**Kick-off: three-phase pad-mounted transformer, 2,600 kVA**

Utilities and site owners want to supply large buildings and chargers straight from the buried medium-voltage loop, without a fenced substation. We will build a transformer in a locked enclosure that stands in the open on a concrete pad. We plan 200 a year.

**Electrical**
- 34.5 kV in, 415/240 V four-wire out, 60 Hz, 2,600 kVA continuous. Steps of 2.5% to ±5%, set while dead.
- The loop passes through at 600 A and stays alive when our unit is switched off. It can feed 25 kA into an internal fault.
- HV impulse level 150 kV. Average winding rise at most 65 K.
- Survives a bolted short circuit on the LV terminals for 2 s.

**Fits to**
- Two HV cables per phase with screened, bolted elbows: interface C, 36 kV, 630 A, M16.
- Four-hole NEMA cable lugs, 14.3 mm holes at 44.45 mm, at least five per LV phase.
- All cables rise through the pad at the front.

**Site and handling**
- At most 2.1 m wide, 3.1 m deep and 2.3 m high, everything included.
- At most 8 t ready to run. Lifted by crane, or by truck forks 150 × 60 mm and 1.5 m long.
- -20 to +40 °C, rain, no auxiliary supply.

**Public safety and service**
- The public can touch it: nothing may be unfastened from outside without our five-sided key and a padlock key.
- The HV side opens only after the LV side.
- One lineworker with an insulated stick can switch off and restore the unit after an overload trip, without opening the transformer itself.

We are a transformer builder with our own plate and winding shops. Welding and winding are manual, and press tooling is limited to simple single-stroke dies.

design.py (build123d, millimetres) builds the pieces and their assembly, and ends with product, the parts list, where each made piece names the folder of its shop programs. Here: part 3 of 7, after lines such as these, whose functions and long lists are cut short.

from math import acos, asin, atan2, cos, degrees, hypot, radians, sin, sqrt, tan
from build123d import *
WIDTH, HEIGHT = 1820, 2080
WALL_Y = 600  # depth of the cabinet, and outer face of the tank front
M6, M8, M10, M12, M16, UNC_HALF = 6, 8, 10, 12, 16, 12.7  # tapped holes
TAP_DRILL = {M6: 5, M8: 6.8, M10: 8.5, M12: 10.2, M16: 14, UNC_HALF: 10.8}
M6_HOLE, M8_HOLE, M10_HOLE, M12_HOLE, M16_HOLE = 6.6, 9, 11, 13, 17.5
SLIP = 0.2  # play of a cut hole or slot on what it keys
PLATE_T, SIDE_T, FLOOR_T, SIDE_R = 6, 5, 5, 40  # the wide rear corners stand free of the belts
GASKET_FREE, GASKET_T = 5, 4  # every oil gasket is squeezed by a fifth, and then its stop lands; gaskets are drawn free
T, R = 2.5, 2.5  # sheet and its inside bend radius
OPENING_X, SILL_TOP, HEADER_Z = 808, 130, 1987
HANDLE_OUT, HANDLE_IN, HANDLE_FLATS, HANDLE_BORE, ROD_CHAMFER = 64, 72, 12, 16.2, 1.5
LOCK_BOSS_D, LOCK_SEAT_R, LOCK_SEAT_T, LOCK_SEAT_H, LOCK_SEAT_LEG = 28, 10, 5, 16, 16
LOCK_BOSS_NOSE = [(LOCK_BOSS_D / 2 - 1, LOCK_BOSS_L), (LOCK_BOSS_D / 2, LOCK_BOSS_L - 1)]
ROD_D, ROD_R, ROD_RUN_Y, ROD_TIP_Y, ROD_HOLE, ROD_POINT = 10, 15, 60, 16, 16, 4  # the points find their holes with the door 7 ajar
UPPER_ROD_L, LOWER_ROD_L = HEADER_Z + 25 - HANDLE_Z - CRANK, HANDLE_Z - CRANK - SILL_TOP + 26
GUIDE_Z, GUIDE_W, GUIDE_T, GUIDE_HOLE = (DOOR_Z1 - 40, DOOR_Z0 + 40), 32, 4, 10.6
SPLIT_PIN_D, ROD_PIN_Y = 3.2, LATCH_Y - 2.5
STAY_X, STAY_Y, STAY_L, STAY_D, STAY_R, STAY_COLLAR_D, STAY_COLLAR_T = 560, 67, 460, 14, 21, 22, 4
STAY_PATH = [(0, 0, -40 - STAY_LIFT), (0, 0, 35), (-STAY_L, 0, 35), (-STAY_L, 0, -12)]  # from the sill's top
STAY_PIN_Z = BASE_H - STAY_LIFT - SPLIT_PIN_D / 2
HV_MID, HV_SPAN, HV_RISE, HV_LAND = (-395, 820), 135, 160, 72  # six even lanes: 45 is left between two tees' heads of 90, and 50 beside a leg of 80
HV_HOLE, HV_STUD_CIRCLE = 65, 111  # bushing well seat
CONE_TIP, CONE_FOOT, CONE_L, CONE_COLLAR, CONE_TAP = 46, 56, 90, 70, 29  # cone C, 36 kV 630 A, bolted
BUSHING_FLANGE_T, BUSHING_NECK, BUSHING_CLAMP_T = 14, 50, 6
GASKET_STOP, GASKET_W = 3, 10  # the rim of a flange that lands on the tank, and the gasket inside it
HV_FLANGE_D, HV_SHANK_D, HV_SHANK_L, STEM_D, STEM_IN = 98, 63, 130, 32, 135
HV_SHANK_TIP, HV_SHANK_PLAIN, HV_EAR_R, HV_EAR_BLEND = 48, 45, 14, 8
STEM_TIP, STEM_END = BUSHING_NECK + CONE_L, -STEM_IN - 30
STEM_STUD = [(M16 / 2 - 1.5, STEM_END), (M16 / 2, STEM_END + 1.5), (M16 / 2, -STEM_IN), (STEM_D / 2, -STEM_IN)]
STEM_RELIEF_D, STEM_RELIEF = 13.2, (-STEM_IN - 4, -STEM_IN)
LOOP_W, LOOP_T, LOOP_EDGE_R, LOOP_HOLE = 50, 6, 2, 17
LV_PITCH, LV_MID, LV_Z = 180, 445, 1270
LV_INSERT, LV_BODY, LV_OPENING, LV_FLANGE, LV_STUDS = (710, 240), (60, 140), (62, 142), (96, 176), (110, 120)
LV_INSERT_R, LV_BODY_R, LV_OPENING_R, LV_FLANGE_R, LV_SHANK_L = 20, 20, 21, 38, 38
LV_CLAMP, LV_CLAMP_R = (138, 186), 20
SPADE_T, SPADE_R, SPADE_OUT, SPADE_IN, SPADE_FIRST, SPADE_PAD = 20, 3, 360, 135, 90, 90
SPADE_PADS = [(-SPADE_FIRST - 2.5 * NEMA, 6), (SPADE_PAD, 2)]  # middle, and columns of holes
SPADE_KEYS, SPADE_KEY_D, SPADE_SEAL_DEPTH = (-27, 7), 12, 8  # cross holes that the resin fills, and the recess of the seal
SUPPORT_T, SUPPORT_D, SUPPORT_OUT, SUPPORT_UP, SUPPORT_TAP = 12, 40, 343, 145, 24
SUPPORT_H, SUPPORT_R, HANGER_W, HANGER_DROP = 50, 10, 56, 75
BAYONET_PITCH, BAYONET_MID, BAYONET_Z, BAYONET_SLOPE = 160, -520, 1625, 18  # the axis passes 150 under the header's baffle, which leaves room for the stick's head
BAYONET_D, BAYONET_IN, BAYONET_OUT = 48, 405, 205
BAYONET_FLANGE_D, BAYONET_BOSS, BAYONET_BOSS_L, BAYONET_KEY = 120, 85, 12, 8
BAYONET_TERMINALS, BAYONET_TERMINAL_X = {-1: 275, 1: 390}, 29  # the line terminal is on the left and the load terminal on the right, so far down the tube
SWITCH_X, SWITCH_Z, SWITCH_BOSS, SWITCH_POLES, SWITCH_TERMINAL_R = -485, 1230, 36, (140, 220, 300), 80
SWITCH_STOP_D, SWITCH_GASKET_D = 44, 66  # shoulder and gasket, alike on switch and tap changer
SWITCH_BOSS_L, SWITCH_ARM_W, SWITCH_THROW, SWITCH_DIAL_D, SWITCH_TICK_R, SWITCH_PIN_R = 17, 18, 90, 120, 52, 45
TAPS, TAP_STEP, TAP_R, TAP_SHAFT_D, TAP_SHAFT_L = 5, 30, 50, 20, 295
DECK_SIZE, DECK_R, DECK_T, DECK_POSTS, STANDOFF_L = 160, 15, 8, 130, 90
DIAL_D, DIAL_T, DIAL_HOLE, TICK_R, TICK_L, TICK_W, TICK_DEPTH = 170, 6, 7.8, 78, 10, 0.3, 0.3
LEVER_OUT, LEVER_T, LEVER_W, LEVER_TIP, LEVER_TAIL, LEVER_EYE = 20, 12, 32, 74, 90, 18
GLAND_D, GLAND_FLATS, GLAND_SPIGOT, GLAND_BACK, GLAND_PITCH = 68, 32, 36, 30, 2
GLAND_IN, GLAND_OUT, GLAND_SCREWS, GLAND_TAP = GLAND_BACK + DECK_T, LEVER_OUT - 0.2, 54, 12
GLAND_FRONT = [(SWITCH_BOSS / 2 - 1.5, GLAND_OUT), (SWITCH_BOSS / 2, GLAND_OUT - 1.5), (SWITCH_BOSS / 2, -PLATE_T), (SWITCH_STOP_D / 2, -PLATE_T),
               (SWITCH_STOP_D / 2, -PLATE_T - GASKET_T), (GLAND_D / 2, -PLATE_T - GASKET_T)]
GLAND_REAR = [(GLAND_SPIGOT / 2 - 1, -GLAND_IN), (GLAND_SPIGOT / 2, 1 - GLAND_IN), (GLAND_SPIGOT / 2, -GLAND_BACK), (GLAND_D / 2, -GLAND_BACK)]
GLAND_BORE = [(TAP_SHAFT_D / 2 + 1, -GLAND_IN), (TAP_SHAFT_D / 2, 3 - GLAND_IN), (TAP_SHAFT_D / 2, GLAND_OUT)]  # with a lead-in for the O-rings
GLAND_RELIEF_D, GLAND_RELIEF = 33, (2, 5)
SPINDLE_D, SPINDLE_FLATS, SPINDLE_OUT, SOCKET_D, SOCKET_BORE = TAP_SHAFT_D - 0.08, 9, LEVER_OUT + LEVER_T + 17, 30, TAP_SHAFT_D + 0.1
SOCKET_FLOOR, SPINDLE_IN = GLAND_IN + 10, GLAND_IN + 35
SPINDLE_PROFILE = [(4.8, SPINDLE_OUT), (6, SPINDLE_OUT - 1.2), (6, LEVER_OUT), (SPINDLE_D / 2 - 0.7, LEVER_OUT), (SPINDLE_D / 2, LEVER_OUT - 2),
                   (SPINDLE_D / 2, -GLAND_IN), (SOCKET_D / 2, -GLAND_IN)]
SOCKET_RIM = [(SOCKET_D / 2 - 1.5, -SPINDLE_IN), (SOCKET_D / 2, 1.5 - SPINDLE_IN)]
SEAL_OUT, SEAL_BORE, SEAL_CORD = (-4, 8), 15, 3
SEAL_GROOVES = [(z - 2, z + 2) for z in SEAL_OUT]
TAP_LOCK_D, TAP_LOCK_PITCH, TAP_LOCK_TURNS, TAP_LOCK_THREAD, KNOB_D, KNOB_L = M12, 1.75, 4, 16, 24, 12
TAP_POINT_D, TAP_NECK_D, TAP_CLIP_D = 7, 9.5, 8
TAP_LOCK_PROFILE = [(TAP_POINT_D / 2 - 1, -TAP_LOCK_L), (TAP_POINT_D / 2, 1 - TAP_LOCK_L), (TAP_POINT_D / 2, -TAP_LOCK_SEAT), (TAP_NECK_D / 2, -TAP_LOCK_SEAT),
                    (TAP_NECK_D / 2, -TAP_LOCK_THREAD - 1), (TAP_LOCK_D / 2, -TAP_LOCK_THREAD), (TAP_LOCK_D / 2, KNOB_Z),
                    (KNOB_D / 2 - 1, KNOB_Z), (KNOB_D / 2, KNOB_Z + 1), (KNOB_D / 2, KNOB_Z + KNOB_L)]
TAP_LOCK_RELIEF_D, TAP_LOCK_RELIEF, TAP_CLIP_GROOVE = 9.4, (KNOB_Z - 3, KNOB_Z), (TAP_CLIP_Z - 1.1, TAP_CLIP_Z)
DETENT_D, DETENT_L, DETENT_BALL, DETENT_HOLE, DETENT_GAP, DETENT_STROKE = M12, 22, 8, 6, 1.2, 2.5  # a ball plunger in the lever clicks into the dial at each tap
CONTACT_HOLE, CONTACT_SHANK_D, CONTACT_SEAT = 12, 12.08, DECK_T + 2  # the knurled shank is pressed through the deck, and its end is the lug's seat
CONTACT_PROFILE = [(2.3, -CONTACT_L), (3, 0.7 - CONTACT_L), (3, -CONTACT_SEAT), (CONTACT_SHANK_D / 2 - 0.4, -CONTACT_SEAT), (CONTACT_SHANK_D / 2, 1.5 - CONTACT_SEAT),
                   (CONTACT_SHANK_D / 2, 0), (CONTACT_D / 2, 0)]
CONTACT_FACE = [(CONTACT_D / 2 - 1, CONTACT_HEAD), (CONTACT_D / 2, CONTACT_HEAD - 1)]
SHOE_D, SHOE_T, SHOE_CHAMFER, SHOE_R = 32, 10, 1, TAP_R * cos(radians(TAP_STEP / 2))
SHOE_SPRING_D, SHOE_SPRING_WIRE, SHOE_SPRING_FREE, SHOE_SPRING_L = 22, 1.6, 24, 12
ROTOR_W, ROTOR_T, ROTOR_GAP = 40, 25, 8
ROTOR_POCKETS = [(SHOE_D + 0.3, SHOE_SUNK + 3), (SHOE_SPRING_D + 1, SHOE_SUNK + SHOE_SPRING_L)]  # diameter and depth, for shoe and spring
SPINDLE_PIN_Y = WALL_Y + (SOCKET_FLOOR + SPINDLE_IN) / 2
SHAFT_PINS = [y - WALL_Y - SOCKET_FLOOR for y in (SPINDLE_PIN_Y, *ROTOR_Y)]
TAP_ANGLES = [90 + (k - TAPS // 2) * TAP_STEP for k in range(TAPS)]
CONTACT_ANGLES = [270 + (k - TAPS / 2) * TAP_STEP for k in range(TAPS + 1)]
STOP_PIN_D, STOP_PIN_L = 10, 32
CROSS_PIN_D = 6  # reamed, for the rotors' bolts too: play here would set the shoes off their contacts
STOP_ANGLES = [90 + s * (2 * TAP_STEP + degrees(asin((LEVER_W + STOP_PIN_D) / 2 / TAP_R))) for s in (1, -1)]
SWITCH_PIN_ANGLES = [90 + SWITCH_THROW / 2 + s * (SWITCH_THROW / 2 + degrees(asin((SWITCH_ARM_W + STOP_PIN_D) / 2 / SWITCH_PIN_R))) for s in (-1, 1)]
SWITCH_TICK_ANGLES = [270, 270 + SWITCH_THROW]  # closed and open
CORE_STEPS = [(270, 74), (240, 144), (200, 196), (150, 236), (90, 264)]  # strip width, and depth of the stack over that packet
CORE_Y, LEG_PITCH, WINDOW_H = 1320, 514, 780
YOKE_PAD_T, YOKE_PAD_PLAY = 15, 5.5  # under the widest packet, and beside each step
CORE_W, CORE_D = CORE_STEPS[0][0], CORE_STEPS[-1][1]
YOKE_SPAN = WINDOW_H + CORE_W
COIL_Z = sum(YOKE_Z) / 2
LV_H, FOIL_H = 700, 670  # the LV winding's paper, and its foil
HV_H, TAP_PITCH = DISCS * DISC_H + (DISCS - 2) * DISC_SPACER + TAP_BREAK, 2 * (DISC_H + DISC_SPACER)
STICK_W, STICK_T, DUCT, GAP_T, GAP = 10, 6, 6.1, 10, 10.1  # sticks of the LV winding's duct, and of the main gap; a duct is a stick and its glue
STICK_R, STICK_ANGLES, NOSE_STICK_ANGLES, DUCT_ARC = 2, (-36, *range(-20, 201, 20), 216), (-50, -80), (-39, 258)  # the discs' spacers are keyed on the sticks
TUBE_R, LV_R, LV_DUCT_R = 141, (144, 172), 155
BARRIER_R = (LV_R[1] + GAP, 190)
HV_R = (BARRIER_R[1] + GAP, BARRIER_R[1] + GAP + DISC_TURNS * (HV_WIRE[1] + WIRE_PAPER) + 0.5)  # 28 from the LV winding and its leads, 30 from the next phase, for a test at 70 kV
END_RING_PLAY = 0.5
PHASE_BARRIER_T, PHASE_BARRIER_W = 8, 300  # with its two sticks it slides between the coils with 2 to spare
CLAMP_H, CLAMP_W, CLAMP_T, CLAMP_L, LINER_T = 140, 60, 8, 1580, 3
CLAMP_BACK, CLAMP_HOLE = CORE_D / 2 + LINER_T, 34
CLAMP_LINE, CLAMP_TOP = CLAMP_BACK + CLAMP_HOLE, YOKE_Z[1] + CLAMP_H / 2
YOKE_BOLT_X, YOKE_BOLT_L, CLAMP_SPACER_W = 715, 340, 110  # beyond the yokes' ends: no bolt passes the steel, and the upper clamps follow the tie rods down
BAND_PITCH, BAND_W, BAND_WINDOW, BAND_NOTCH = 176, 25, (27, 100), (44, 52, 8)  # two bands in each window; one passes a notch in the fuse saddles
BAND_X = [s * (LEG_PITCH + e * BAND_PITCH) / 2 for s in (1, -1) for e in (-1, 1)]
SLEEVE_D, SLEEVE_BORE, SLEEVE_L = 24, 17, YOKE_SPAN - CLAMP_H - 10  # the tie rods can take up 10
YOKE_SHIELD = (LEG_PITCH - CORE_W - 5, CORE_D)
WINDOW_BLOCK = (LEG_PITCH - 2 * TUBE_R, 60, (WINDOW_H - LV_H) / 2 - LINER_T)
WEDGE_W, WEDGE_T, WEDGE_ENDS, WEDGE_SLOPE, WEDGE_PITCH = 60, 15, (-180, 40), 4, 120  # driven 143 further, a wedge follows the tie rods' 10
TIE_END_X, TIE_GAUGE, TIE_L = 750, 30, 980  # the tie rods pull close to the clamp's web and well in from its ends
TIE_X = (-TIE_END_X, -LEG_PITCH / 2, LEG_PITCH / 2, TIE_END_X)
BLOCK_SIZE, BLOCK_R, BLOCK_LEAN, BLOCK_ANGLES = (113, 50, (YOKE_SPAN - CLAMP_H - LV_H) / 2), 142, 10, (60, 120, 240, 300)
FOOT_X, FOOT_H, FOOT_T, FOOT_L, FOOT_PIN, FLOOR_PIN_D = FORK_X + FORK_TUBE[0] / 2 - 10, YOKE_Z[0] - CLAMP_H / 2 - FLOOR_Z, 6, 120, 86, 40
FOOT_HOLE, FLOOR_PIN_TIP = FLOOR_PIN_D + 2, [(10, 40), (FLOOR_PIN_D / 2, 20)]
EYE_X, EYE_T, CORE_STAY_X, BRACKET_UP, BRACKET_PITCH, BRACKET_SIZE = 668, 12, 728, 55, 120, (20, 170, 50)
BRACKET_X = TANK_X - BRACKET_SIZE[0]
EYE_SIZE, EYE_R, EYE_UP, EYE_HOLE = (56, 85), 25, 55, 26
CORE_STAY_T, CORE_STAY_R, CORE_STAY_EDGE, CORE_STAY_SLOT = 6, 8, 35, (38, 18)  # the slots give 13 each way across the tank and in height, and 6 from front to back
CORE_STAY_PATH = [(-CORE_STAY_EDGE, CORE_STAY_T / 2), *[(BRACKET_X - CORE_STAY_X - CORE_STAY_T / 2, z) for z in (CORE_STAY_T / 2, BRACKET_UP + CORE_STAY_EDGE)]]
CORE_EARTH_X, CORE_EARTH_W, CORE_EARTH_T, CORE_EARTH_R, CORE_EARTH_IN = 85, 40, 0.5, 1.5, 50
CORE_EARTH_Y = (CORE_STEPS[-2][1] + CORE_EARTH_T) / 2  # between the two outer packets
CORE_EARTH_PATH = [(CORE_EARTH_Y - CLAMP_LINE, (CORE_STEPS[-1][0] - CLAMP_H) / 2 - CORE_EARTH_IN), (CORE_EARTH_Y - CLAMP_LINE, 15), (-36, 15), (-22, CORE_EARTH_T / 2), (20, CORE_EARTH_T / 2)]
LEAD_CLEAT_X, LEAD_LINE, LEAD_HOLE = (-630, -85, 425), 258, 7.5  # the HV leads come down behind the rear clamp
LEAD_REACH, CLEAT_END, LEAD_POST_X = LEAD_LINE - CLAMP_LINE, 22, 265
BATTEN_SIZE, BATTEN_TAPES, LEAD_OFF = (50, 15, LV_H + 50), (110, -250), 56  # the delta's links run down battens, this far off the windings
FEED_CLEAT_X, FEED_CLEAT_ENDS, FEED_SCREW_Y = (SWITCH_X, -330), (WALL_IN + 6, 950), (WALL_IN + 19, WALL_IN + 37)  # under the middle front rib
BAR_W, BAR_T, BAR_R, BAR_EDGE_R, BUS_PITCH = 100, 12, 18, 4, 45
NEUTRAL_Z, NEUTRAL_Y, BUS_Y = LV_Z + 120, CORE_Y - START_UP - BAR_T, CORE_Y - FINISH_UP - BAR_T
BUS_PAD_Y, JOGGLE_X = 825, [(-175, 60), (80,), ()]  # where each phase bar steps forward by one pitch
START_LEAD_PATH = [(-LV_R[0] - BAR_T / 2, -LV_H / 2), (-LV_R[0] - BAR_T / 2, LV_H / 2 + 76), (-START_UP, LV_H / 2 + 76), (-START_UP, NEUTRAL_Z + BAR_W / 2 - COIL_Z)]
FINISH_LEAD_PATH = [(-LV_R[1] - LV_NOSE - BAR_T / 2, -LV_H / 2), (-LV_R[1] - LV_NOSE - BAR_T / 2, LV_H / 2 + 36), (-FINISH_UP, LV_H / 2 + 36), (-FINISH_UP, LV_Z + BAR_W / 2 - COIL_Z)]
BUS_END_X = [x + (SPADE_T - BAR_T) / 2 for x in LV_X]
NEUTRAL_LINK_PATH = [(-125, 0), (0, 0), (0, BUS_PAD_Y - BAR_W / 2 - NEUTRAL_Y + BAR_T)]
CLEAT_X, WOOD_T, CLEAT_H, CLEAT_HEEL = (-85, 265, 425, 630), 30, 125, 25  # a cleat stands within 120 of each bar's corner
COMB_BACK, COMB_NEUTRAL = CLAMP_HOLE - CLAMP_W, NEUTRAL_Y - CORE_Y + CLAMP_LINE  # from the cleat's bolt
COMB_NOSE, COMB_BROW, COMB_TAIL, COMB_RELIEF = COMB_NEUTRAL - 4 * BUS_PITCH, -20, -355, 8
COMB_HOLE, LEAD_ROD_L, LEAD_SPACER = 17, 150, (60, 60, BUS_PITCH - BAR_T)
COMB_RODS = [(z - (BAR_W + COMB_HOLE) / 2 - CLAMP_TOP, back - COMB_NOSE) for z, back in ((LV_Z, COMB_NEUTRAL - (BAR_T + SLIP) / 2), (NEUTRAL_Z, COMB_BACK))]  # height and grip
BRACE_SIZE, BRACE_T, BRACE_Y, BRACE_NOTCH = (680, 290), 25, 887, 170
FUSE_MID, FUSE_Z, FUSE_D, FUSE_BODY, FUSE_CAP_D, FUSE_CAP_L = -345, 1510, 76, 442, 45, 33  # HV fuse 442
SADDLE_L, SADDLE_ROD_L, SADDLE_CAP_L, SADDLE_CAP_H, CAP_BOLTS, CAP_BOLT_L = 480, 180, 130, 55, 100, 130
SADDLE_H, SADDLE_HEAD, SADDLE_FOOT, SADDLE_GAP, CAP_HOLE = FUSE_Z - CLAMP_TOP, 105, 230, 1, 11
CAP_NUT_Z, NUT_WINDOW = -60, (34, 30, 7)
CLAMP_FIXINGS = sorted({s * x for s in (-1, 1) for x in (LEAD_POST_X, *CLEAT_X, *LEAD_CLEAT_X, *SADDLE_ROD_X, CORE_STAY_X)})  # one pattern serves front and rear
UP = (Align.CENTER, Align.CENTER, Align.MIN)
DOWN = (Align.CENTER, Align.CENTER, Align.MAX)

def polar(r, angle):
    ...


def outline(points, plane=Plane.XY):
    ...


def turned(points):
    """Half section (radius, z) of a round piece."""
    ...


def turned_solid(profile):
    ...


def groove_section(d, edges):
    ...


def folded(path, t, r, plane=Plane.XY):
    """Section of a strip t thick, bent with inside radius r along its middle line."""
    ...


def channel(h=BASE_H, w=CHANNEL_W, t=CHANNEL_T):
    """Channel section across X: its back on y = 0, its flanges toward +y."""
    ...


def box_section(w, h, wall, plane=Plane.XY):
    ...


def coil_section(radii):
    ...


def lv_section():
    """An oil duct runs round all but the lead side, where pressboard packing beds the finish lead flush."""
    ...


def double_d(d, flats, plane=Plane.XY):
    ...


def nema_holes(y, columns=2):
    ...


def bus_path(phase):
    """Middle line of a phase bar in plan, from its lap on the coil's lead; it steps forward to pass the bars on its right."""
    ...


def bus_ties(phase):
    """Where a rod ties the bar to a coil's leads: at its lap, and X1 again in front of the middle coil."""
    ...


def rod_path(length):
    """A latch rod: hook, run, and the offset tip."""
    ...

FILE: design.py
def make_lock_boss():
    with BuildPart() as p:
        revolve(turned_solid([*LOCK_BOSS_NOSE, (LOCK_BOSS_D / 2, 0)]))
        Hole(M12 / 2)
    return p.part


def make_lock_seat():
    """The lock bolt draws its boss down on this horseshoe; the bolt's clip goes in at the open side."""
    outer = LOCK_SEAT_R + LOCK_SEAT_T
    with BuildPart() as p:
        with BuildSketch():
            for r, mode in ((outer, Mode.ADD), (LOCK_SEAT_R, Mode.SUBTRACT)):
                Circle(r, mode=mode)
                Rectangle(2 * r, LOCK_SEAT_LEG, align=(Align.CENTER, Align.MAX), mode=mode)
        extrude(amount=LOCK_SEAT_H / 2, both=True)
    return p.part


def latch_rod(length):
    path = rod_path(length)
    with BuildPart() as p:
        with BuildLine():
            FilletPolyline(*path, radius=ROD_R)
        with BuildSketch(Plane(path[0], z_dir=(0, 1, 0))):
            Circle(ROD_D / 2)
        sweep()
        chamfer(p.faces().filter_by(GeomType.PLANE).edges(), ROD_POINT)
        with Locations((0, ROD_PIN_Y)):
            Cylinder(SPLIT_PIN_D / 2, 2 * ROD_D, rotation=(0, 90, 0), mode=Mode.SUBTRACT)
    return p.part


def make_upper_rod():
    return latch_rod(UPPER_ROD_L)


def make_lower_rod():
    return latch_rod(LOWER_ROD_L)


def make_rod_guide():
    with BuildPart() as p:
        Box(GUIDE_W, 2 * (ROD_TIP_Y - T), GUIDE_T)
        Hole(GUIDE_HOLE / 2)
    return p.part


def make_door_stay():
    with BuildPart() as p:
        with BuildLine():
            FilletPolyline(*STAY_PATH, radius=STAY_R)
        with BuildSketch(Plane(STAY_PATH[0])):
            Circle(STAY_D / 2)
        sweep()
        chamfer(p.faces().filter_by(Plane.XY).edges(), ROD_CHAMFER)
        with Locations((0, 0, STAY_PIN_Z - SILL_TOP)):
            Cylinder(SPLIT_PIN_D / 2, 2 * STAY_D, rotation=(0, 90, 0), mode=Mode.SUBTRACT)
    return p.part


def make_stay_collar():
    """Carries the stay on the sill."""
    with BuildPart() as p:
        Cylinder(STAY_COLLAR_D / 2, STAY_COLLAR_T, align=UP)
        Hole((STAY_D + SLIP) / 2)
    return p.part


# ================================================================ core and its frame
# Each stack of 0.27 strip is one solid, and its step-lapped joints are plain mitres
def make_yoke():
    """The lower yoke, mitred at both ends and notched for the centre leg; turned over it is the upper one."""
    with BuildPart() as p:
        for width, depth in CORE_STEPS:
            h = width / 2
            strip = [(-LEG_PITCH - h, -h), (LEG_PITCH + h, -h), (LEG_PITCH - h, h), (h, h), (0, 0), (-h, h), (h - LEG_PITCH, h)]
            extrude(outline(strip, Plane.XZ), depth / 2, both=True)
        with Locations((-CORE_EARTH_X, CORE_EARTH_Y, -CORE_STEPS[-1][0] / 2)):  # the sheets part round the earth strip; its room is drawn as a slit
            Box(CORE_EARTH_W + 2, CORE_EARTH_T, CORE_EARTH_IN + 1, align=UP, mode=Mode.SUBTRACT)
    return p.part


def make_outer_leg():
    with BuildPart() as p:
        for width, depth in CORE_STEPS:
            h, z = width / 2, YOKE_SPAN / 2
            extrude(outline([(h, -z - h), (h, z + h), (-h, z - h), (-h, h - z)], Plane.XZ), depth / 2, both=True)
    return p.part


def make_centre_leg():
    with BuildPart() as p:
        for width, depth in CORE_STEPS:
            h, z = width / 2, YOKE_SPAN / 2
            extrude(outline([(0, -z), (h, h - z), (h, z - h), (0, z), (-h, z - h), (-h, h - z)], Plane.XZ), depth / 2, both=True)
    return p.part


def yoke_clamp(fixings):
    """As it lies on the upper yoke: tie rods through the lower flange, fixings in the other."""
    with BuildPart() as p:
        extrude(channel(CLAMP_H, CLAMP_W, CLAMP_T), CLAMP_L / 2, both=True)
        with GridLocations(2 * YOKE_BOLT_X, 0, 2, 1):
            Cylinder(M16_HOLE / 2, 4 * CLAMP_T, rotation=(90, 0, 0), mode=Mode.SUBTRACT)
        with Locations(*[(x, TIE_GAUGE) for x in TIE_X]):
            Cylinder(M16_HOLE / 2, CLAMP_H, align=DOWN, mode=Mode.SUBTRACT)
        if fixings:
            with Locations(*[(x, CLAMP_HOLE) for x in fixings]):
                Cylinder(M12_HOLE / 2, CLAMP_H, align=UP, mode=Mode.SUBTRACT)
    return p.part


def make_upper_clamp():
    return yoke_clamp(CLAMP_FIXINGS)


def make_lower_clamp():
    return yoke_clamp([])


def make_clamp_liner():
    with BuildPart() as p:
        Box(2 * LEG_PITCH + CLAMP_H, CLAMP_H, LINER_T, align=UP)
    return p.part


def make_clamp_spacer():
    """As long as the banded yoke is deep, so that its bolt can't bend the clamps; it also backs the outer coil's end block."""
    with BuildPart() as p:
        Box(CLAMP_SPACER_W, CLAMP_H, 2 * CLAMP_BACK)
        Hole(M16_HOLE / 2)
    return p.part


def make_core_earth_strip():
    """The core's one earth: tucked into the upper yoke, whose bands squeeze it, and bolted to the clamp. Its origin is its bolt."""
    with BuildPart() as p:
        extrude(folded(CORE_EARTH_PATH, CORE_EARTH_T, CORE_EARTH_R, Plane.YZ), CORE_EARTH_W / 2, both=True)
        Hole(M12_HOLE / 2)
    return p.part


def make_yoke_band():
    """Ten turns of resin-glass tape, wound at 1.5 kN round a yoke and its cramped clamps, and cured: each band grips with about 20 kN."""
    half = [(CLAMP_BACK + CLAMP_W, CLAMP_H / 2), (CORE_STEPS[0][1] / 2, CORE_W / 2)]
    top = [*half, *[(-x, y) for x, y in half[::-1]]]
    inside = outline([*top, *[(-x, -y) for x, y in top]])
    with BuildPart() as p:
        with BuildSketch():
            add(inside)
            offset(amount=LINER_T)
            add(inside, mode=Mode.SUBTRACT)
        extrude(amount=BAND_W / 2, both=True)
    return p.part


def make_tie_sleeve():
    with BuildPart() as p:
        Cylinder(SLEEVE_D / 2, SLEEVE_L, align=UP)
        Hole(SLEEVE_BORE / 2)
    return p.part


def make_core_foot():
    with BuildPart() as p:
        extrude(box_section(FOOT_H, FOOT_H, FOOT_T, Plane.XZ), -FOOT_L)
        with Locations((0, FOOT_PIN)):
            Cylinder(FOOT_HOLE / 2, FOOT_H, align=DOWN, mode=Mode.SUBTRACT)
    return p.part


def make_yoke_pad():
    """A cradle with a step under every packet of the lower yoke."""
    edges = [depth / 2 + YOKE_PAD_PLAY for _, depth in CORE_STEPS[:-1]]
    levels = [YOKE_PAD_T + (CORE_W - width) / 2 for width, _ in CORE_STEPS]
    half = [*[(y, z) for k, y in enumerate(edges) for z in levels[k:k + 2]], (CORE_D / 2 - 1, levels[-1]), (CORE_D / 2 - 1, 0)]
    with BuildPart() as p:
        with BuildSketch() as face:
            Polygon(*half[::-1], *[(-y, z) for y, z in half], align=None)
            fillet([v for v in face.vertices() if (round(abs(v.X), 1), round(v.Y)) in zip(edges, levels)], YOKE_PAD_PLAY)
        extrude(amount=WOOD_T / 2, both=True)
    return p.part


def make_lifting_eye():
    with BuildPart() as p:
        with BuildSketch() as face:
            Rectangle(*EYE_SIZE, align=(Align.CENTER, Align.MIN))
            fillet(face.vertices().group_by(Axis.Y)[-1], EYE_R)
            with Locations((0, EYE_UP)):
                Circle(EYE_HOLE / 2, mode=Mode.SUBTRACT)
        extrude(amount=EYE_T / 2, both=True)
    return p.part


def make_core_stay():
    """A slotted angle that ties both upper clamps to the tank's side, wherever they have come to stand; its origin lies between its two clamp bolts."""
    with BuildPart() as p:
        extrude(folded(CORE_STAY_PATH, CORE_STAY_T, CORE_STAY_R, Plane.XZ), CLAMP_BACK + CLAMP_W, both=True)
        with BuildSketch():
            with GridLocations(0, 2 * CLAMP_LINE, 1, 2):
                SlotOverall(*CORE_STAY_SLOT)
        extrude(amount=CORE_STAY_T, mode=Mode.SUBTRACT)
        with BuildSketch(Plane.YZ):
            with Locations((0, BRACKET_UP)), GridLocations(BRACKET_PITCH, 0, 2, 1):
                SlotOverall(*CORE_STAY_SLOT, rotation=90)
        extrude(amount=BRACKET_X - CORE_STAY_X, mode=Mode.SUBTRACT)
    return p.part


# ================================================================ coils
# Each winding is the room that its turns and paper fill
def make_core_tube():
    with BuildPart() as p:
        Cylinder(LV_R[0], LV_H)
        Hole(TUBE_R)
    return p.part


def make_lv_winding():
    """Ten turns of copper foil 670 x 2, with a duct after the fifth."""
    with BuildPart() as p:
        extrude(lv_section(), FOIL_H / 2, both=True)
    return p.part


def make_edge_strip():
    """The turn paper's margin beyond the foil, filled with pressboard strip that carries the clamping."""
    with BuildPart() as p:
        extrude(lv_section(), (LV_H - FOIL_H) / 4, both=True)
    return p.part


def make_coil_barrier():
    with BuildPart() as p:
        extrude(coil_section(BARRIER_R), LV_H / 2, both=True)
    return p.part


def make_hv_winding():
    """Two halves of 42 continuous discs, each disc 18 turns of wire 5 x 1.8, 5.5 x 2.3 over its paper, on spacers of 2.

    Every pair of discs begins and ends on the outside: the start is at the top, the finish at the bottom, and the taps lie 36 turns apart about the break."""
    with BuildPart() as p:
        extrude(coil_section(HV_R), HV_H / 2, both=True)
    return p.part


def make_end_ring():
    """The pressure ring: it spreads the thrust of six blocks over the HV discs, and brings them up to the LV winding's height."""
    with BuildPart() as p:
        extrude(coil_section((HV_R[0] + END_RING_PLAY, HV_R[1])), (LV_H - HV_H) / 4, both=True)
    return p.part


def make_duct_stick():
    with BuildPart() as p:
        Box(STICK_T, STICK_W, LV_H)
    return p.part


def make_gap_stick():
    with BuildPart() as p:
        with BuildSketch():
            RectangleRounded(GAP_T, STICK_W, STICK_R)
        extrude(amount=LV_H / 2, both=True)
    return p.part


def make_phase_barrier():
    with BuildPart() as p:
        Box(PHASE_BARRIER_T, PHASE_BARRIER_W, LV_H)
    return p.part


def make_coil_block():
    """Lies across both windings, under a clamp's flange or spacer; its inner end leans away from the yoke."""
    length, w, h = BLOCK_SIZE
    with BuildPart() as p:
        extrude(outline([(0, 0), (length, 0), (length, h), (h * tan(radians(BLOCK_LEAN)), h)], Plane.XZ), w / 2, both=True)
    return p.part


def make_yoke_shield():
    """Covers the yoke's edges, where the ends of two HV windings face them."""
    with BuildPart() as p:
        with BuildSketch():
            RectangleRounded(*YOKE_SHIELD, 10)
            with GridLocations(BAND_PITCH, 0, 2, 1):  # the bands lie flush in it
                Rectangle(*BAND_WINDOW, mode=Mode.SUBTRACT)
        extrude(amount=LINER_T)
    return p.part


def make_window_block():
    """Carries two coils inside the core's window, where the clamps don't reach."""
    with BuildPart() as p:
        Box(*WINDOW_BLOCK)
    return p.part


def wedge_section(ends, flat):
    """Between the wedges' slope and a flat face; z = 0 is the underside of the upper yoke's shield."""
    return [*[(y, y * tan(radians(WEDGE_SLOPE)) - WEDGE_T) for y in ends], *[(y, flat) for y in ends[::-1]]]


def wedge_block_section():
    _, w, h = WINDOW_BLOCK
    return wedge_section((w / 2, -w / 2), -h)


def make_wedge_block():
    """Lies on two coils in the top of the window, and goes down with them."""
    with BuildPart() as p:
        extrude(outline(wedge_block_section(), Plane.YZ), WINDOW_BLOCK[0] / 2, both=True)
    return p.part


def make_coil_wedge():
    """Driven between block and yoke once the coils are pressed and the yoke is banded, and then glued."""
    with BuildPart() as p:
        extrude(outline(wedge_section(WEDGE_ENDS, 0), Plane.YZ), WEDGE_W / 2, both=True)
    return p.part


# ================================================================ LV bars and fuse mounts
def coil_lead(path, edge_r=0):
    with BuildPart() as p:
        extrude(folded(path, BAR_T, BAR_R, Plane.YZ), BAR_W / 2, both=True)
        if edge_r:
            fillet([e for e in p.faces().filter_by(Plane.YZ).edges() if path[0][1] + 1 < e.center().Z < path[-1][1] - 1], edge_r)
        with Locations((0, path[-1][0], LV_Z - COIL_Z)):
            Cylinder(COMB_HOLE / 2, 2 * BAR_T, rotation=(90, 0, 0), mode=Mode.SUBTRACT)
    return p.part


def make_start_lead():
    return coil_lead(START_LEAD_PATH)


def make_finish_lead():
    """Round-edged, since it faces the HV winding."""
    return coil_lead(FINISH_LEAD_PATH, BAR_EDGE_R)


def phase_bar(phase):
    with BuildPart() as p:
        extrude(folded(bus_path(phase), BAR_T, BAR_R), BAR_W / 2, both=True)
        extrude(nema_holes(BUS_PAD_Y - BUS_Y), WIDTH, mode=Mode.SUBTRACT)
        with Locations(*bus_ties(phase)):
            Cylinder(COMB_HOLE / 2, 2 * BAR_T, rotation=(90, 0, 0), mode=Mode.SUBTRACT)
    return p.part


def make_x1_bar():
    return phase_bar(0)


def make_x2_bar():
    return phase_bar(1)


def make_x3_bar():
    return phase_bar(2)


def make_neutral_bar():
    with BuildPart() as p:
        Box(2 * LEG_PITCH + BAR_W, BAR_T, BAR_W)
    return p.part


def make_neutral_link():
    with BuildPart() as p:
        extrude(folded(NEUTRAL_LINK_PATH, BAR_T, BAR_R), BAR_W / 2, both=True)
    return p.part


def make_neutral_drop():
    with BuildPart() as p:
        with Locations((0, 0, -BAR_W / 2)):
            Box(BAR_T, BAR_W, NEUTRAL_Z - LV_Z + BAR_W, align=UP)
        extrude(nema_holes(0), BAR_T, both=True, mode=Mode.SUBTRACT)
    return p.part


def make_bus_cleat():
    """A comb that drops over all four bars once they are brazed, and bears on the clamp's flanges; its origin is its bolt.

    Two rods tie its teeth against fault forces, and the tap leads are taped to its long front tooth."""
    low, front_slot, heel = COMB_RODS[0][0] - WOOD_T, COMB_NOSE + BUS_PITCH, 2 - CLAMP_H
    with BuildPart() as p:
        with BuildSketch(Plane.YZ):
            Polygon((CLEAT_HEEL, 0), (CLEAT_HEEL, CLEAT_H), (COMB_NOSE + CLEAT_H, CLEAT_H), (COMB_NOSE, COMB_BROW), (COMB_NOSE, COMB_TAIL), (front_slot, COMB_TAIL),
                    (front_slot, low), (COMB_NEUTRAL, low), (COMB_NEUTRAL, heel), (COMB_BACK, heel), (COMB_BACK, 0), align=None)
            with Locations((COMB_BACK, 0)):
                Circle(COMB_RELIEF, mode=Mode.SUBTRACT)
            for k, z in enumerate((NEUTRAL_Z, LV_Z, LV_Z, LV_Z)):
                with Locations((COMB_NEUTRAL - k * BUS_PITCH, COMB_TAIL)):
                    SlotCenterToCenter(2 * (z + BAR_W / 2 - CLAMP_TOP - COMB_TAIL), BAR_T + SLIP, rotation=90, mode=Mode.SUBTRACT)
        extrude(amount=WOOD_T / 2, both=True)
        Hole(M12_HOLE / 2)
        with Locations(*[Plane.XZ.shift_origin((0, 0, z)) for z, _ in COMB_RODS]):
            Hole(COMB_HOLE / 2)
    return p.part


def make_bus_brace():
    """Ties the four bars where they run forward to the bushings, and is halved over three cleats. Its origin is the middle of its lower edge."""
    bars = [(BUS_END_X[0] - BAR_T, NEUTRAL_Z), *[(x, LV_Z) for x in BUS_END_X[1:]]]
    with BuildPart() as p:
        with BuildSketch():
            RectangleRounded(*BRACE_SIZE, 12, align=(Align.CENTER, Align.MIN))
            for x, z in bars:
                with Locations((x - LV_MID, 0)):
                    SlotCenterToCenter(2 * (z - LV_Z + BAR_W), BAR_T + SLIP, rotation=90, mode=Mode.SUBTRACT)
            with Locations(*[(x - LV_MID, 0) for x in CLEAT_X[1:]]):
                RectangleRounded(WOOD_T + SLIP, 2 * BRACE_NOTCH, 6, mode=Mode.SUBTRACT)
        extrude(amount=BRACE_T)
    return p.part


def make_lead_spacer():
    """Stands between two bars that a rod ties together."""
    with BuildPart() as p:
        Box(*LEAD_SPACER, align=UP)
        Hole(COMB_HOLE / 2)
    return p.part


def make_lead_cleat():
    """Holds an HV lead off the rear clamp; its origin is its bolt."""
    with BuildPart() as p:
        with Locations((0, LEAD_REACH / 2)):
            Box(WOOD_T, LEAD_REACH + 2 * CLEAT_END, WOOD_T, align=UP)
        Hole(M12_HOLE / 2)
        with Locations((0, LEAD_REACH)):
            Hole(LEAD_HOLE / 2)
    return p.part


def make_feed_cleat():
    """Holds the feed leads on their way up to the switch's poles; y = 0 is the tank's outer face."""
    near, far = FEED_CLEAT_ENDS
    with BuildPart() as p:
        with Locations((0, (near + far) / 2 - WALL_Y)):
            Box(WOOD_T, far - near, WOOD_T)
        with Locations(*[(0, y - WALL_Y) for y in FEED_SCREW_Y]):
            Hole(M6_HOLE / 2)
        with Locations(*[(0, y) for y in SWITCH_POLES]):
            Hole(LEAD_HOLE / 2)
    return p.part


def make_lead_batten():
    with BuildPart() as p:
        Box(*BATTEN_SIZE)
    return p.part


def make_lead_post():
    """Carries the H3 lead along the rear clamp; its origin is its bolt."""
    near, far, top = LEAD_REACH - CLEAT_END, LEAD_REACH + CLEAT_END, SADDLE_H + CLEAT_END
    with BuildPart() as p:
        with BuildSketch(Plane.YZ) as face:
            Polygon((-CLEAT_END, 0), (far, 0), (far, top), (near, top), (near, WOOD_T), (-CLEAT_END, WOOD_T), align=None)
            fillet(face.vertices().sort_by_distance((near, WOOD_T))[0], 40)
            fillet(face.vertices().group_by(Axis.Y)[-1], 12)
            with Locations((LEAD_REACH, SADDLE_H)):
                Circle(LEAD_HOLE / 2, mode=Mode.SUBTRACT)
        extrude(amount=WOOD_T / 2, both=True)
        Hole(M12_HOLE / 2)
    return p.part

def make_fuse_saddle():
    """Its origin is on the middle fuse's axis; saddle and cap stop short of it, so that they squeeze."""
    with BuildPart() as p:
        with BuildSketch(Plane.XZ) as face:
            with Locations((0, -SADDLE_GAP)):
                Rectangle(SADDLE_L, SADDLE_HEAD, align=(Align.CENTER, Align.MAX))
                Rectangle(SADDLE_FOOT, SADDLE_H - SADDLE_GAP, align=(Align.CENTER, Align.MAX))
            fillet(face.vertices().group_by(Axis.Y)[1], 20)
            with Locations((BAND_X[-1] - FUSE_MID, -SADDLE_H)):
                RectangleRounded(*BAND_NOTCH, mode=Mode.SUBTRACT)
            with GridLocations(BAYONET_PITCH, 0, 3, 1):
                Circle(FUSE_D / 2, mode=Mode.SUBTRACT)
                with Locations((0, CAP_NUT_Z)), GridLocations(CAP_BOLTS, 0, 2, 1):
                    RectangleRounded(*NUT_WINDOW, align=(Align.CENTER, Align.MAX), mode=Mode.SUBTRACT)
        extrude(amount=WOOD_T / 2, both=True)
        with GridLocations(BAYONET_PITCH, 0, 3, 1), GridLocations(CAP_BOLTS, 0, 2, 1):
            Hole(CAP_HOLE / 2, -CAP_NUT_Z)
        with GridLocations(BAYONET_PITCH, 0, 2, 1):
            Hole(M12_HOLE / 2)
    return p.part


def make_fuse_cap():
    with BuildPart() as p:
        with Locations((0, 0, SADDLE_GAP)):
            Box(SADDLE_CAP_L, WOOD_T, SADDLE_CAP_H - SADDLE_GAP, align=UP)
        Cylinder(FUSE_D / 2, WOOD_T, rotation=(90, 0, 0), mode=Mode.SUBTRACT)
        with GridLocations(CAP_BOLTS, 0, 2, 1):
            Hole(CAP_HOLE / 2)
    return p.part


# ================================================================ bushings: z = 0 is the tank's outer face
def make_hv_bushing():
    """Cone C outside, and a shank that passes the bushing well hole.

    An earthed screen is cast in, and a conductive coat on flange and collar carries the earth on to the elbow's cuff."""
    screen = make_hv_screen()
    seat, top, shank, rim = GASKET_T, GASKET_T + BUSHING_FLANGE_T, HV_SHANK_D / 2, HV_FLANGE_D / 2 - GASKET_STOP
    with BuildPart() as p:
        revolve(turned([(STEM_D / 2, -HV_SHANK_L), (HV_SHANK_TIP / 2, -HV_SHANK_L), (shank, -HV_SHANK_PLAIN), (shank, seat), (rim, seat), (rim, 0), (HV_FLANGE_D / 2, 0), (HV_FLANGE_D / 2, top),
                        (CONE_COLLAR / 2, top), (CONE_COLLAR / 2, BUSHING_NECK), (CONE_FOOT / 2, BUSHING_NECK),
                        (CONE_TIP / 2, BUSHING_NECK + CONE_L), (STEM_D / 2, BUSHING_NECK + CONE_L)]))
        add(screen, mode=Mode.SUBTRACT)
    return p.part


def make_hv_stem():
    """M16 for the elbow's stud outside; under oil an M16 stud, whose brass nut takes 55 N m. A knurl keys it in the resin."""
    with BuildPart() as p:
        revolve(turned_solid([*STEM_STUD, (STEM_D / 2, STEM_TIP)]))
        revolve(groove_section(STEM_RELIEF_D, STEM_RELIEF), mode=Mode.SUBTRACT)
        with Locations((0, 0, STEM_TIP)):
            Hole(M16 / 2, CONE_TAP)
            Hole(TAP_DRILL[M16] / 2, CONE_TAP + M16 / 2)
    return p.part


def loop_blank():
    with BuildPart() as p:
        with BuildSketch():
            SlotCenterToCenter(HV_SPAN, LOOP_W)
        extrude(amount=LOOP_T)
        with GridLocations(HV_SPAN, 0, 2, 1):
            Hole(LOOP_HOLE / 2)
        Hole(M8_HOLE / 2)
    return p.part


def make_loop_link():
    """A stiff bar on the shoulders of a phase's two stems, which carries the loop's 600 A and its faults; the feed lead is bolted to its middle."""
    blank = loop_blank()
    with BuildPart() as p:
        add(blank)
        fillet([edge for face in p.faces().filter_by(Plane.XY) for edge in face.outer_wire().edges()], LOOP_EDGE_R)
    return p.part


def make_hv_gasket():
    with BuildPart() as p:
        Cylinder(HV_SHANK_D / 2 + GASKET_W, GASKET_FREE, align=UP)
        Hole(HV_SHANK_D / 2)
    return p.part


def make_hv_clamp():
    with BuildPart() as p:
        with BuildSketch() as face:
            Circle(HV_STUD_CIRCLE / 2)
            with PolarLocations(HV_STUD_CIRCLE / 2, 3, 90):
                Circle(HV_EAR_R)
            fillet([v for v in face.vertices() if abs(hypot(v.X, v.Y) - HV_STUD_CIRCLE / 2) < 0.01 and abs(v.Y) > 1], HV_EAR_BLEND)
            Circle(CONE_COLLAR / 2 + 0.5, mode=Mode.SUBTRACT)
            with PolarLocations(HV_STUD_CIRCLE / 2, 3, 90):
                Circle(M10_HOLE / 2, mode=Mode.SUBTRACT)
        extrude(amount=BUSHING_CLAMP_T)
    return p.part


def make_lv_bushing():
    """Cast round the spade and through its key holes; the recess at its oil end takes the spade's seal."""
    spade = Rot(-90, 0, 0) * make_lv_spade()
    with BuildPart() as p:
        with BuildSketch(Plane.XY.offset(-LV_SHANK_L)):
            RectangleRounded(*LV_BODY, LV_BODY_R)
        extrude(amount=LV_SHANK_L + BUSHING_NECK)
        fillet(p.faces().filter_by(Plane.XY).edges(), 4)
        with BuildSketch(Plane.XY.offset(GASKET_T)):
            RectangleRounded(*LV_FLANGE, LV_FLANGE_R)
        extrude(amount=BUSHING_FLANGE_T)
        with BuildSketch():
            RectangleRounded(*LV_FLANGE, LV_FLANGE_R)
            offset(amount=-GASKET_STOP, mode=Mode.SUBTRACT)
        extrude(amount=GASKET_T)
        with BuildSketch(Plane.XY.offset(-LV_SHANK_L)):
            RectangleRounded(SPADE_T + 2 * GASKET_T, BAR_W + 2 * GASKET_T, SPADE_R + GASKET_T)
        extrude(amount=SPADE_SEAL_DEPTH, mode=Mode.SUBTRACT)
        add(spade, mode=Mode.SUBTRACT)
    return p.part


def make_lv_spade():
    """Along y, with y = 0 on the tank's outer face: a twelve-hole NEMA pad outside, a four-hole one under oil; in the resin it is bare and blasted."""
    with BuildPart() as p:
        with BuildSketch(Plane.XZ.offset(-SPADE_IN)):
            RectangleRounded(SPADE_T, BAR_W, SPADE_R)
        extrude(amount=SPADE_IN + SPADE_OUT)
        for pad in SPADE_PADS:
            extrude(nema_holes(*pad), SPADE_T, both=True, mode=Mode.SUBTRACT)
        with Locations(*[Plane.YZ.shift_origin((0, y, 0)) for y in SPADE_KEYS]):
            Hole(SPADE_KEY_D / 2)
    return p.part


def make_spade_seal():
    """Squeezed by a fifth between spade and resin, so that the oil stays in whether they stick together or not."""
    with BuildPart() as p:
        with BuildSketch():
            RectangleRounded(SPADE_T + 2 * GASKET_FREE, BAR_W + 2 * GASKET_FREE, SPADE_R + GASKET_FREE)
            RectangleRounded(SPADE_T, BAR_W, SPADE_R, mode=Mode.SUBTRACT)
        extrude(amount=GASKET_FREE)
    return p.part


def make_lv_gasket():
    with BuildPart() as p:
        with BuildSketch():
            RectangleRounded(*(size + 2 * GASKET_W for size in LV_BODY), LV_BODY_R + GASKET_W)
            RectangleRounded(*LV_BODY, LV_BODY_R, mode=Mode.SUBTRACT)
        extrude(amount=GASKET_FREE)
    return p.part


def make_lv_clamp():
    with BuildPart() as p:
        with BuildSketch():
            RectangleRounded(*LV_CLAMP, LV_CLAMP_R)
            RectangleRounded(*LV_OPENING, LV_OPENING_R, mode=Mode.SUBTRACT)
            with GridLocations(*LV_STUDS, 2, 2):
                Circle(M10_HOLE / 2, mode=Mode.SUBTRACT)
        extrude(amount=BUSHING_CLAMP_T)
    return p.part


def make_spade_support():
    """Hangers that take the cables' weight off the bushings."""
    with BuildPart() as p:
        with BuildSketch() as face:
            with Locations((0, SUPPORT_UP)):
                Rectangle(3 * LV_PITCH + HANGER_W, SUPPORT_H)
            with Locations((0, (SUPPORT_UP - HANGER_DROP) / 2)), GridLocations(LV_PITCH, 0, 4, 1):
                Rectangle(HANGER_W, SUPPORT_UP + HANGER_DROP)
            fillet(face.vertices(), SUPPORT_R)
            with GridLocations(LV_PITCH, 0, 4, 1):
                RectangleRounded(SPADE_T + 2 * SLIP, BAR_W + 2 * SLIP, SPADE_R + SLIP, mode=Mode.SUBTRACT)
            with Locations((0, SUPPORT_UP)), GridLocations(2 * LV_PITCH, 0, 2, 1):
                Circle(M12_HOLE / 2, mode=Mode.SUBTRACT)
        extrude(amount=SUPPORT_T)
    return p.part


def make_support_post():
    with BuildPart() as p:
        Cylinder(SUPPORT_D / 2, SUPPORT_OUT, align=UP)
        with Locations((0, 0, SUPPORT_OUT)):
            Hole(M12 / 2, SUPPORT_TAP)
            Hole(TAP_DRILL[M12] / 2, SUPPORT_TAP + M12 / 2)
    return p.part


def make_bayonet_gasket():
    with BuildPart() as p:
        Cylinder(BAYONET_BOSS / 2 + GASKET_W, GASKET_FREE, align=UP)
        Hole(BAYONET_BOSS / 2)
    return p.part


def make_switch_gasket():
    with BuildPart() as p:
        Cylinder(SWITCH_GASKET_D / 2, GASKET_FREE, align=UP)
        Hole(SWITCH_STOP_D / 2)
    return p.part


def make_stop_pin():
    """Plug welded from behind its dial, and dressed flush."""
    with BuildPart() as p:
        Cylinder(STOP_PIN_D / 2, STOP_PIN_L, align=UP)
    return p.part


def make_switch_dial():
    """Keyed on the switch's boss: two pins stop the handle, and its pointer shows a tick for closed or open."""
    with BuildPart() as p:
        Cylinder(SWITCH_DIAL_D / 2, DIAL_T, align=UP)
        extrude(double_d(SWITCH_BOSS + SLIP, GLAND_FLATS + SLIP), DIAL_T, mode=Mode.SUBTRACT)
        with Locations(*[polar(SWITCH_PIN_R, a) for a in SWITCH_PIN_ANGLES]):
            Hole((STOP_PIN_D + SLIP) / 2)
        with Locations((0, 0, DIAL_T)), PolarLocations(SWITCH_TICK_R, 2, SWITCH_TICK_ANGLES[0], 2 * SWITCH_THROW):
            Box(TICK_L, TICK_W, 2 * TICK_DEPTH, mode=Mode.SUBTRACT)
    return p.part


# ================================================================ tap changer: built on the bench, and held in one hole of the tank by a lock nut
def make_tap_gland():
    """An M36 x 2 boss with flats that key it to tank and dial, a flange for the gasket, and a spigot that centres the decks."""
    with BuildPart() as p:
        revolve(turned([*GLAND_REAR, *GLAND_FRONT[::-1], *GLAND_BORE[::-1]]))
        revolve(groove_section(GLAND_RELIEF_D, GLAND_RELIEF), mode=Mode.SUBTRACT)
        with Locations((0, 0, -PLATE_T)), GridLocations(GLAND_FLATS + 10, 0, 2, 1):
            Box(10, SWITCH_BOSS, GLAND_OUT + PLATE_T, align=UP, mode=Mode.SUBTRACT)
        with Locations((0, 0, -GLAND_BACK)), PolarLocations(GLAND_SCREWS / 2, 4, 45):
            Cylinder(M6 / 2, GLAND_TAP, align=UP, mode=Mode.SUBTRACT)
            Cylinder(TAP_DRILL[M6] / 2, GLAND_TAP + M6 / 2, align=UP, mode=Mode.SUBTRACT)
    return p.part


def make_tap_dial():
    with BuildPart() as p:
        Cylinder(DIAL_D / 2, DIAL_T, align=UP)
        extrude(double_d(SWITCH_BOSS + SLIP, GLAND_FLATS + SLIP), DIAL_T, mode=Mode.SUBTRACT)
        with Locations(*[polar(TAP_R, a) for a in TAP_ANGLES]):
            Hole(DIAL_HOLE / 2)
        with Locations(*[polar(-TAP_R, a) for a in TAP_ANGLES]):
            Hole(DETENT_HOLE / 2)
        with Locations(*[polar(TAP_R, a) for a in STOP_ANGLES]):
            Hole((STOP_PIN_D + SLIP) / 2)
        with Locations((0, 0, DIAL_T)), PolarLocations(TICK_R, TAPS, TAP_ANGLES[0], TAPS * TAP_STEP):  # a tick for each tap
            Box(TICK_L, TICK_W, 2 * TICK_DEPTH, mode=Mode.SUBTRACT)
    return p.part


def make_tap_spindle():
    """A socket for the insulating shaft, two O-ring grooves, and an M12 end with flats."""
    with BuildPart() as p:
        revolve(turned_solid([*SOCKET_RIM, *SPINDLE_PROFILE[::-1]]))
        for groove in SEAL_GROOVES:
            revolve(groove_section(SEAL_BORE, groove), mode=Mode.SUBTRACT)
        with Locations((0, 0, -SOCKET_FLOOR)):
            Cylinder(SOCKET_BORE / 2, SPINDLE_IN, align=DOWN, mode=Mode.SUBTRACT)
        with Locations((0, 0, LEVER_OUT)), GridLocations(SPINDLE_FLATS + 10, 0, 2, 1):
            Box(10, SPINDLE_D, SPINDLE_OUT, align=UP, mode=Mode.SUBTRACT)
        with Locations((0, 0, WALL_Y - SPINDLE_PIN_Y)):
            Cylinder(CROSS_PIN_D / 2, 2 * SOCKET_D, rotation=(0, 90, 0), mode=Mode.SUBTRACT)
    return p.part


def make_tap_shaft():
    with BuildPart() as p:
        Cylinder(TAP_SHAFT_D / 2, TAP_SHAFT_L, align=UP)
        with Locations(*[(0, 0, z) for z in SHAFT_PINS]):
            Cylinder(CROSS_PIN_D / 2, 2 * TAP_SHAFT_D, rotation=(0, 90, 0), mode=Mode.SUBTRACT)
    return p.part


def make_tap_lever():
    """A pointer with the lock screw at one end, the detent and an eye for the insulated stick at the other."""
    w = LEVER_W / 2
    with BuildPart() as p:
        with BuildSketch() as face:
            Polygon((w, -LEVER_TAIL), (w, LEVER_TIP - w), (0, LEVER_TIP), (-w, LEVER_TIP - w), (-w, -LEVER_TAIL), align=None)
            fillet(face.vertices().sort_by(Axis.Y)[2:], 2)
            with Locations((0, -LEVER_TAIL)):
                Circle(w)
                Circle(LEVER_EYE / 2, mode=Mode.SUBTRACT)
            with GridLocations(0, 2 * TAP_R, 1, 2):
                Circle(TAP_LOCK_D / 2, mode=Mode.SUBTRACT)  # M12
        extrude(amount=LEVER_T)
        extrude(double_d(M12 + SLIP, SPINDLE_FLATS + SLIP), LEVER_T, mode=Mode.SUBTRACT)
    return p.part


def make_tap_lock_screw():
    """z = 0 is the lever's face. The point enters one of the dial's five holes, the shoulder behind it tightens on the dial, and a clip keeps it captive."""
    with BuildPart() as p:
        revolve(turned_solid(TAP_LOCK_PROFILE))
        revolve(groove_section(TAP_LOCK_RELIEF_D, TAP_LOCK_RELIEF), mode=Mode.SUBTRACT)
        revolve(groove_section(TAP_CLIP_D, TAP_CLIP_GROOVE), mode=Mode.SUBTRACT)
    return p.part


def tap_plate(bore, places, hole):
    with BuildPart() as p:
        with BuildSketch():
            RectangleRounded(DECK_SIZE, DECK_SIZE, DECK_R)
            Circle(bore / 2, mode=Mode.SUBTRACT)
            with GridLocations(DECK_POSTS, DECK_POSTS, 2, 2):
                Circle((M8 + SLIP) / 2, mode=Mode.SUBTRACT)
            with Locations(*places):
                Circle(hole / 2, mode=Mode.SUBTRACT)
        extrude(amount=-DECK_T)
    return p.part


def make_tap_base():
    return tap_plate(GLAND_SPIGOT + SLIP, [polar(GLAND_SCREWS / 2, a) for a in range(45, 360, 90)], M6_HOLE)


def make_tap_deck():
    return tap_plate(TAP_SHAFT_D + 0.5, [polar(TAP_R, a) for a in CONTACT_ANGLES], CONTACT_HOLE)


def make_tap_contact():
    """The lug lies on its copper shoulder, under a conical washer and a brass nut at 3 N m; the knurl keeps it from turning."""
    with BuildPart() as p:
        revolve(turned_solid([*CONTACT_PROFILE, *CONTACT_FACE[::-1]]))  # M6
    return p.part


def make_tap_rotor():
    with BuildPart() as p:
        with BuildSketch():
            with Locations((0, -SHOE_R / 2)):
                SlotCenterToCenter(SHOE_R, ROTOR_W, rotation=90)
            Circle(SOCKET_BORE / 2, mode=Mode.SUBTRACT)
        extrude(amount=ROTOR_T / 2, both=True)
        with Locations((0, -SHOE_R, -ROTOR_T / 2)):
            for d, depth in ROTOR_POCKETS:
                Cylinder(d / 2, depth, align=UP, mode=Mode.SUBTRACT)
        Cylinder(CROSS_PIN_D / 2, 2 * ROTOR_W, rotation=(0, 90, 0), mode=Mode.SUBTRACT)
    return p.part


def make_tap_shoe():
    """Bridges two neighbouring contacts."""
    with BuildPart() as p:
        Cylinder(SHOE_D / 2, SHOE_T, align=UP)
        chamfer(p.edges().filter_by(GeomType.CIRCLE).sort_by(Axis.Z)[0], SHOE_CHAMFER)
    return p.part


def make_shoe_spring():
    with BuildPart() as p:
        Cylinder(SHOE_SPRING_D / 2, SHOE_SPRING_L, align=UP)  # the coil's room as fitted
        Hole(SHOE_SPRING_D / 2 - SHOE_SPRING_WIRE)
    return p.part


# ================================================================ bought units
def make_bayonet_housing():
    """Flange inside the tank, a keyed and threaded boss through the wall, and the sloping tube with its two terminals."""
    axis, seat, rim = Plane.XY.rotated((-BAYONET_SLOPE, 0, 0)), -PLATE_T - GASKET_T, BAYONET_FLANGE_D / 2
    with BuildPart() as p:
        revolve(turned_solid([(rim, seat - 10), (rim, -PLATE_T), (rim - GASKET_STOP, -PLATE_T), (rim - GASKET_STOP, seat),
                              (BAYONET_BOSS / 2, seat), (BAYONET_BOSS / 2, BAYONET_BOSS_L)]))
        with Locations((0, -BAYONET_BOSS / 2, -PLATE_T - 1)):
            Box(BAYONET_KEY + 0.5, BAYONET_KEY + 1, 30, align=UP, mode=Mode.SUBTRACT)
        with BuildSketch(axis.offset(-BAYONET_IN)):
            Circle(BAYONET_D / 2)
        extrude(amount=BAYONET_IN + BAYONET_OUT)
        for side, down in BAYONET_TERMINALS.items():
            with BuildSketch(Plane.YZ):
                with Locations(polar(-down, 90 - BAYONET_SLOPE)):
                    Circle(9)
            extrude(amount=side * BAYONET_TERMINAL_X)
        with BuildSketch(axis.offset(10 - BAYONET_IN)):
            Circle(26.4 / 2)
        extrude(amount=BAYONET_IN + BAYONET_OUT, mode=Mode.SUBTRACT)
    return p.part


def make_bayonet_holder():
    """Cartridge, rod, plug, cap and the eye for the insulated stick."""
    tip, cap = 10 - BAYONET_IN, BAYONET_OUT
    with BuildPart() as p:
        revolve(turned([(0, tip), (9, tip), (13, tip + 6), (13, tip + 30), (10, tip + 30), (10, tip + 115), (13, tip + 115), (13, tip + 145), (8, tip + 150),
                        (8, cap - 55), (13, cap - 50), (13, cap), (24, cap), (24, cap + 18), (12, cap + 28), (0, cap + 28)]))
        with BuildSketch(Plane.YZ):
            with Locations((0, cap + 46)):
                Circle(22)
                Circle(14, mode=Mode.SUBTRACT)
        extrude(amount=4, both=True)
    return p.part
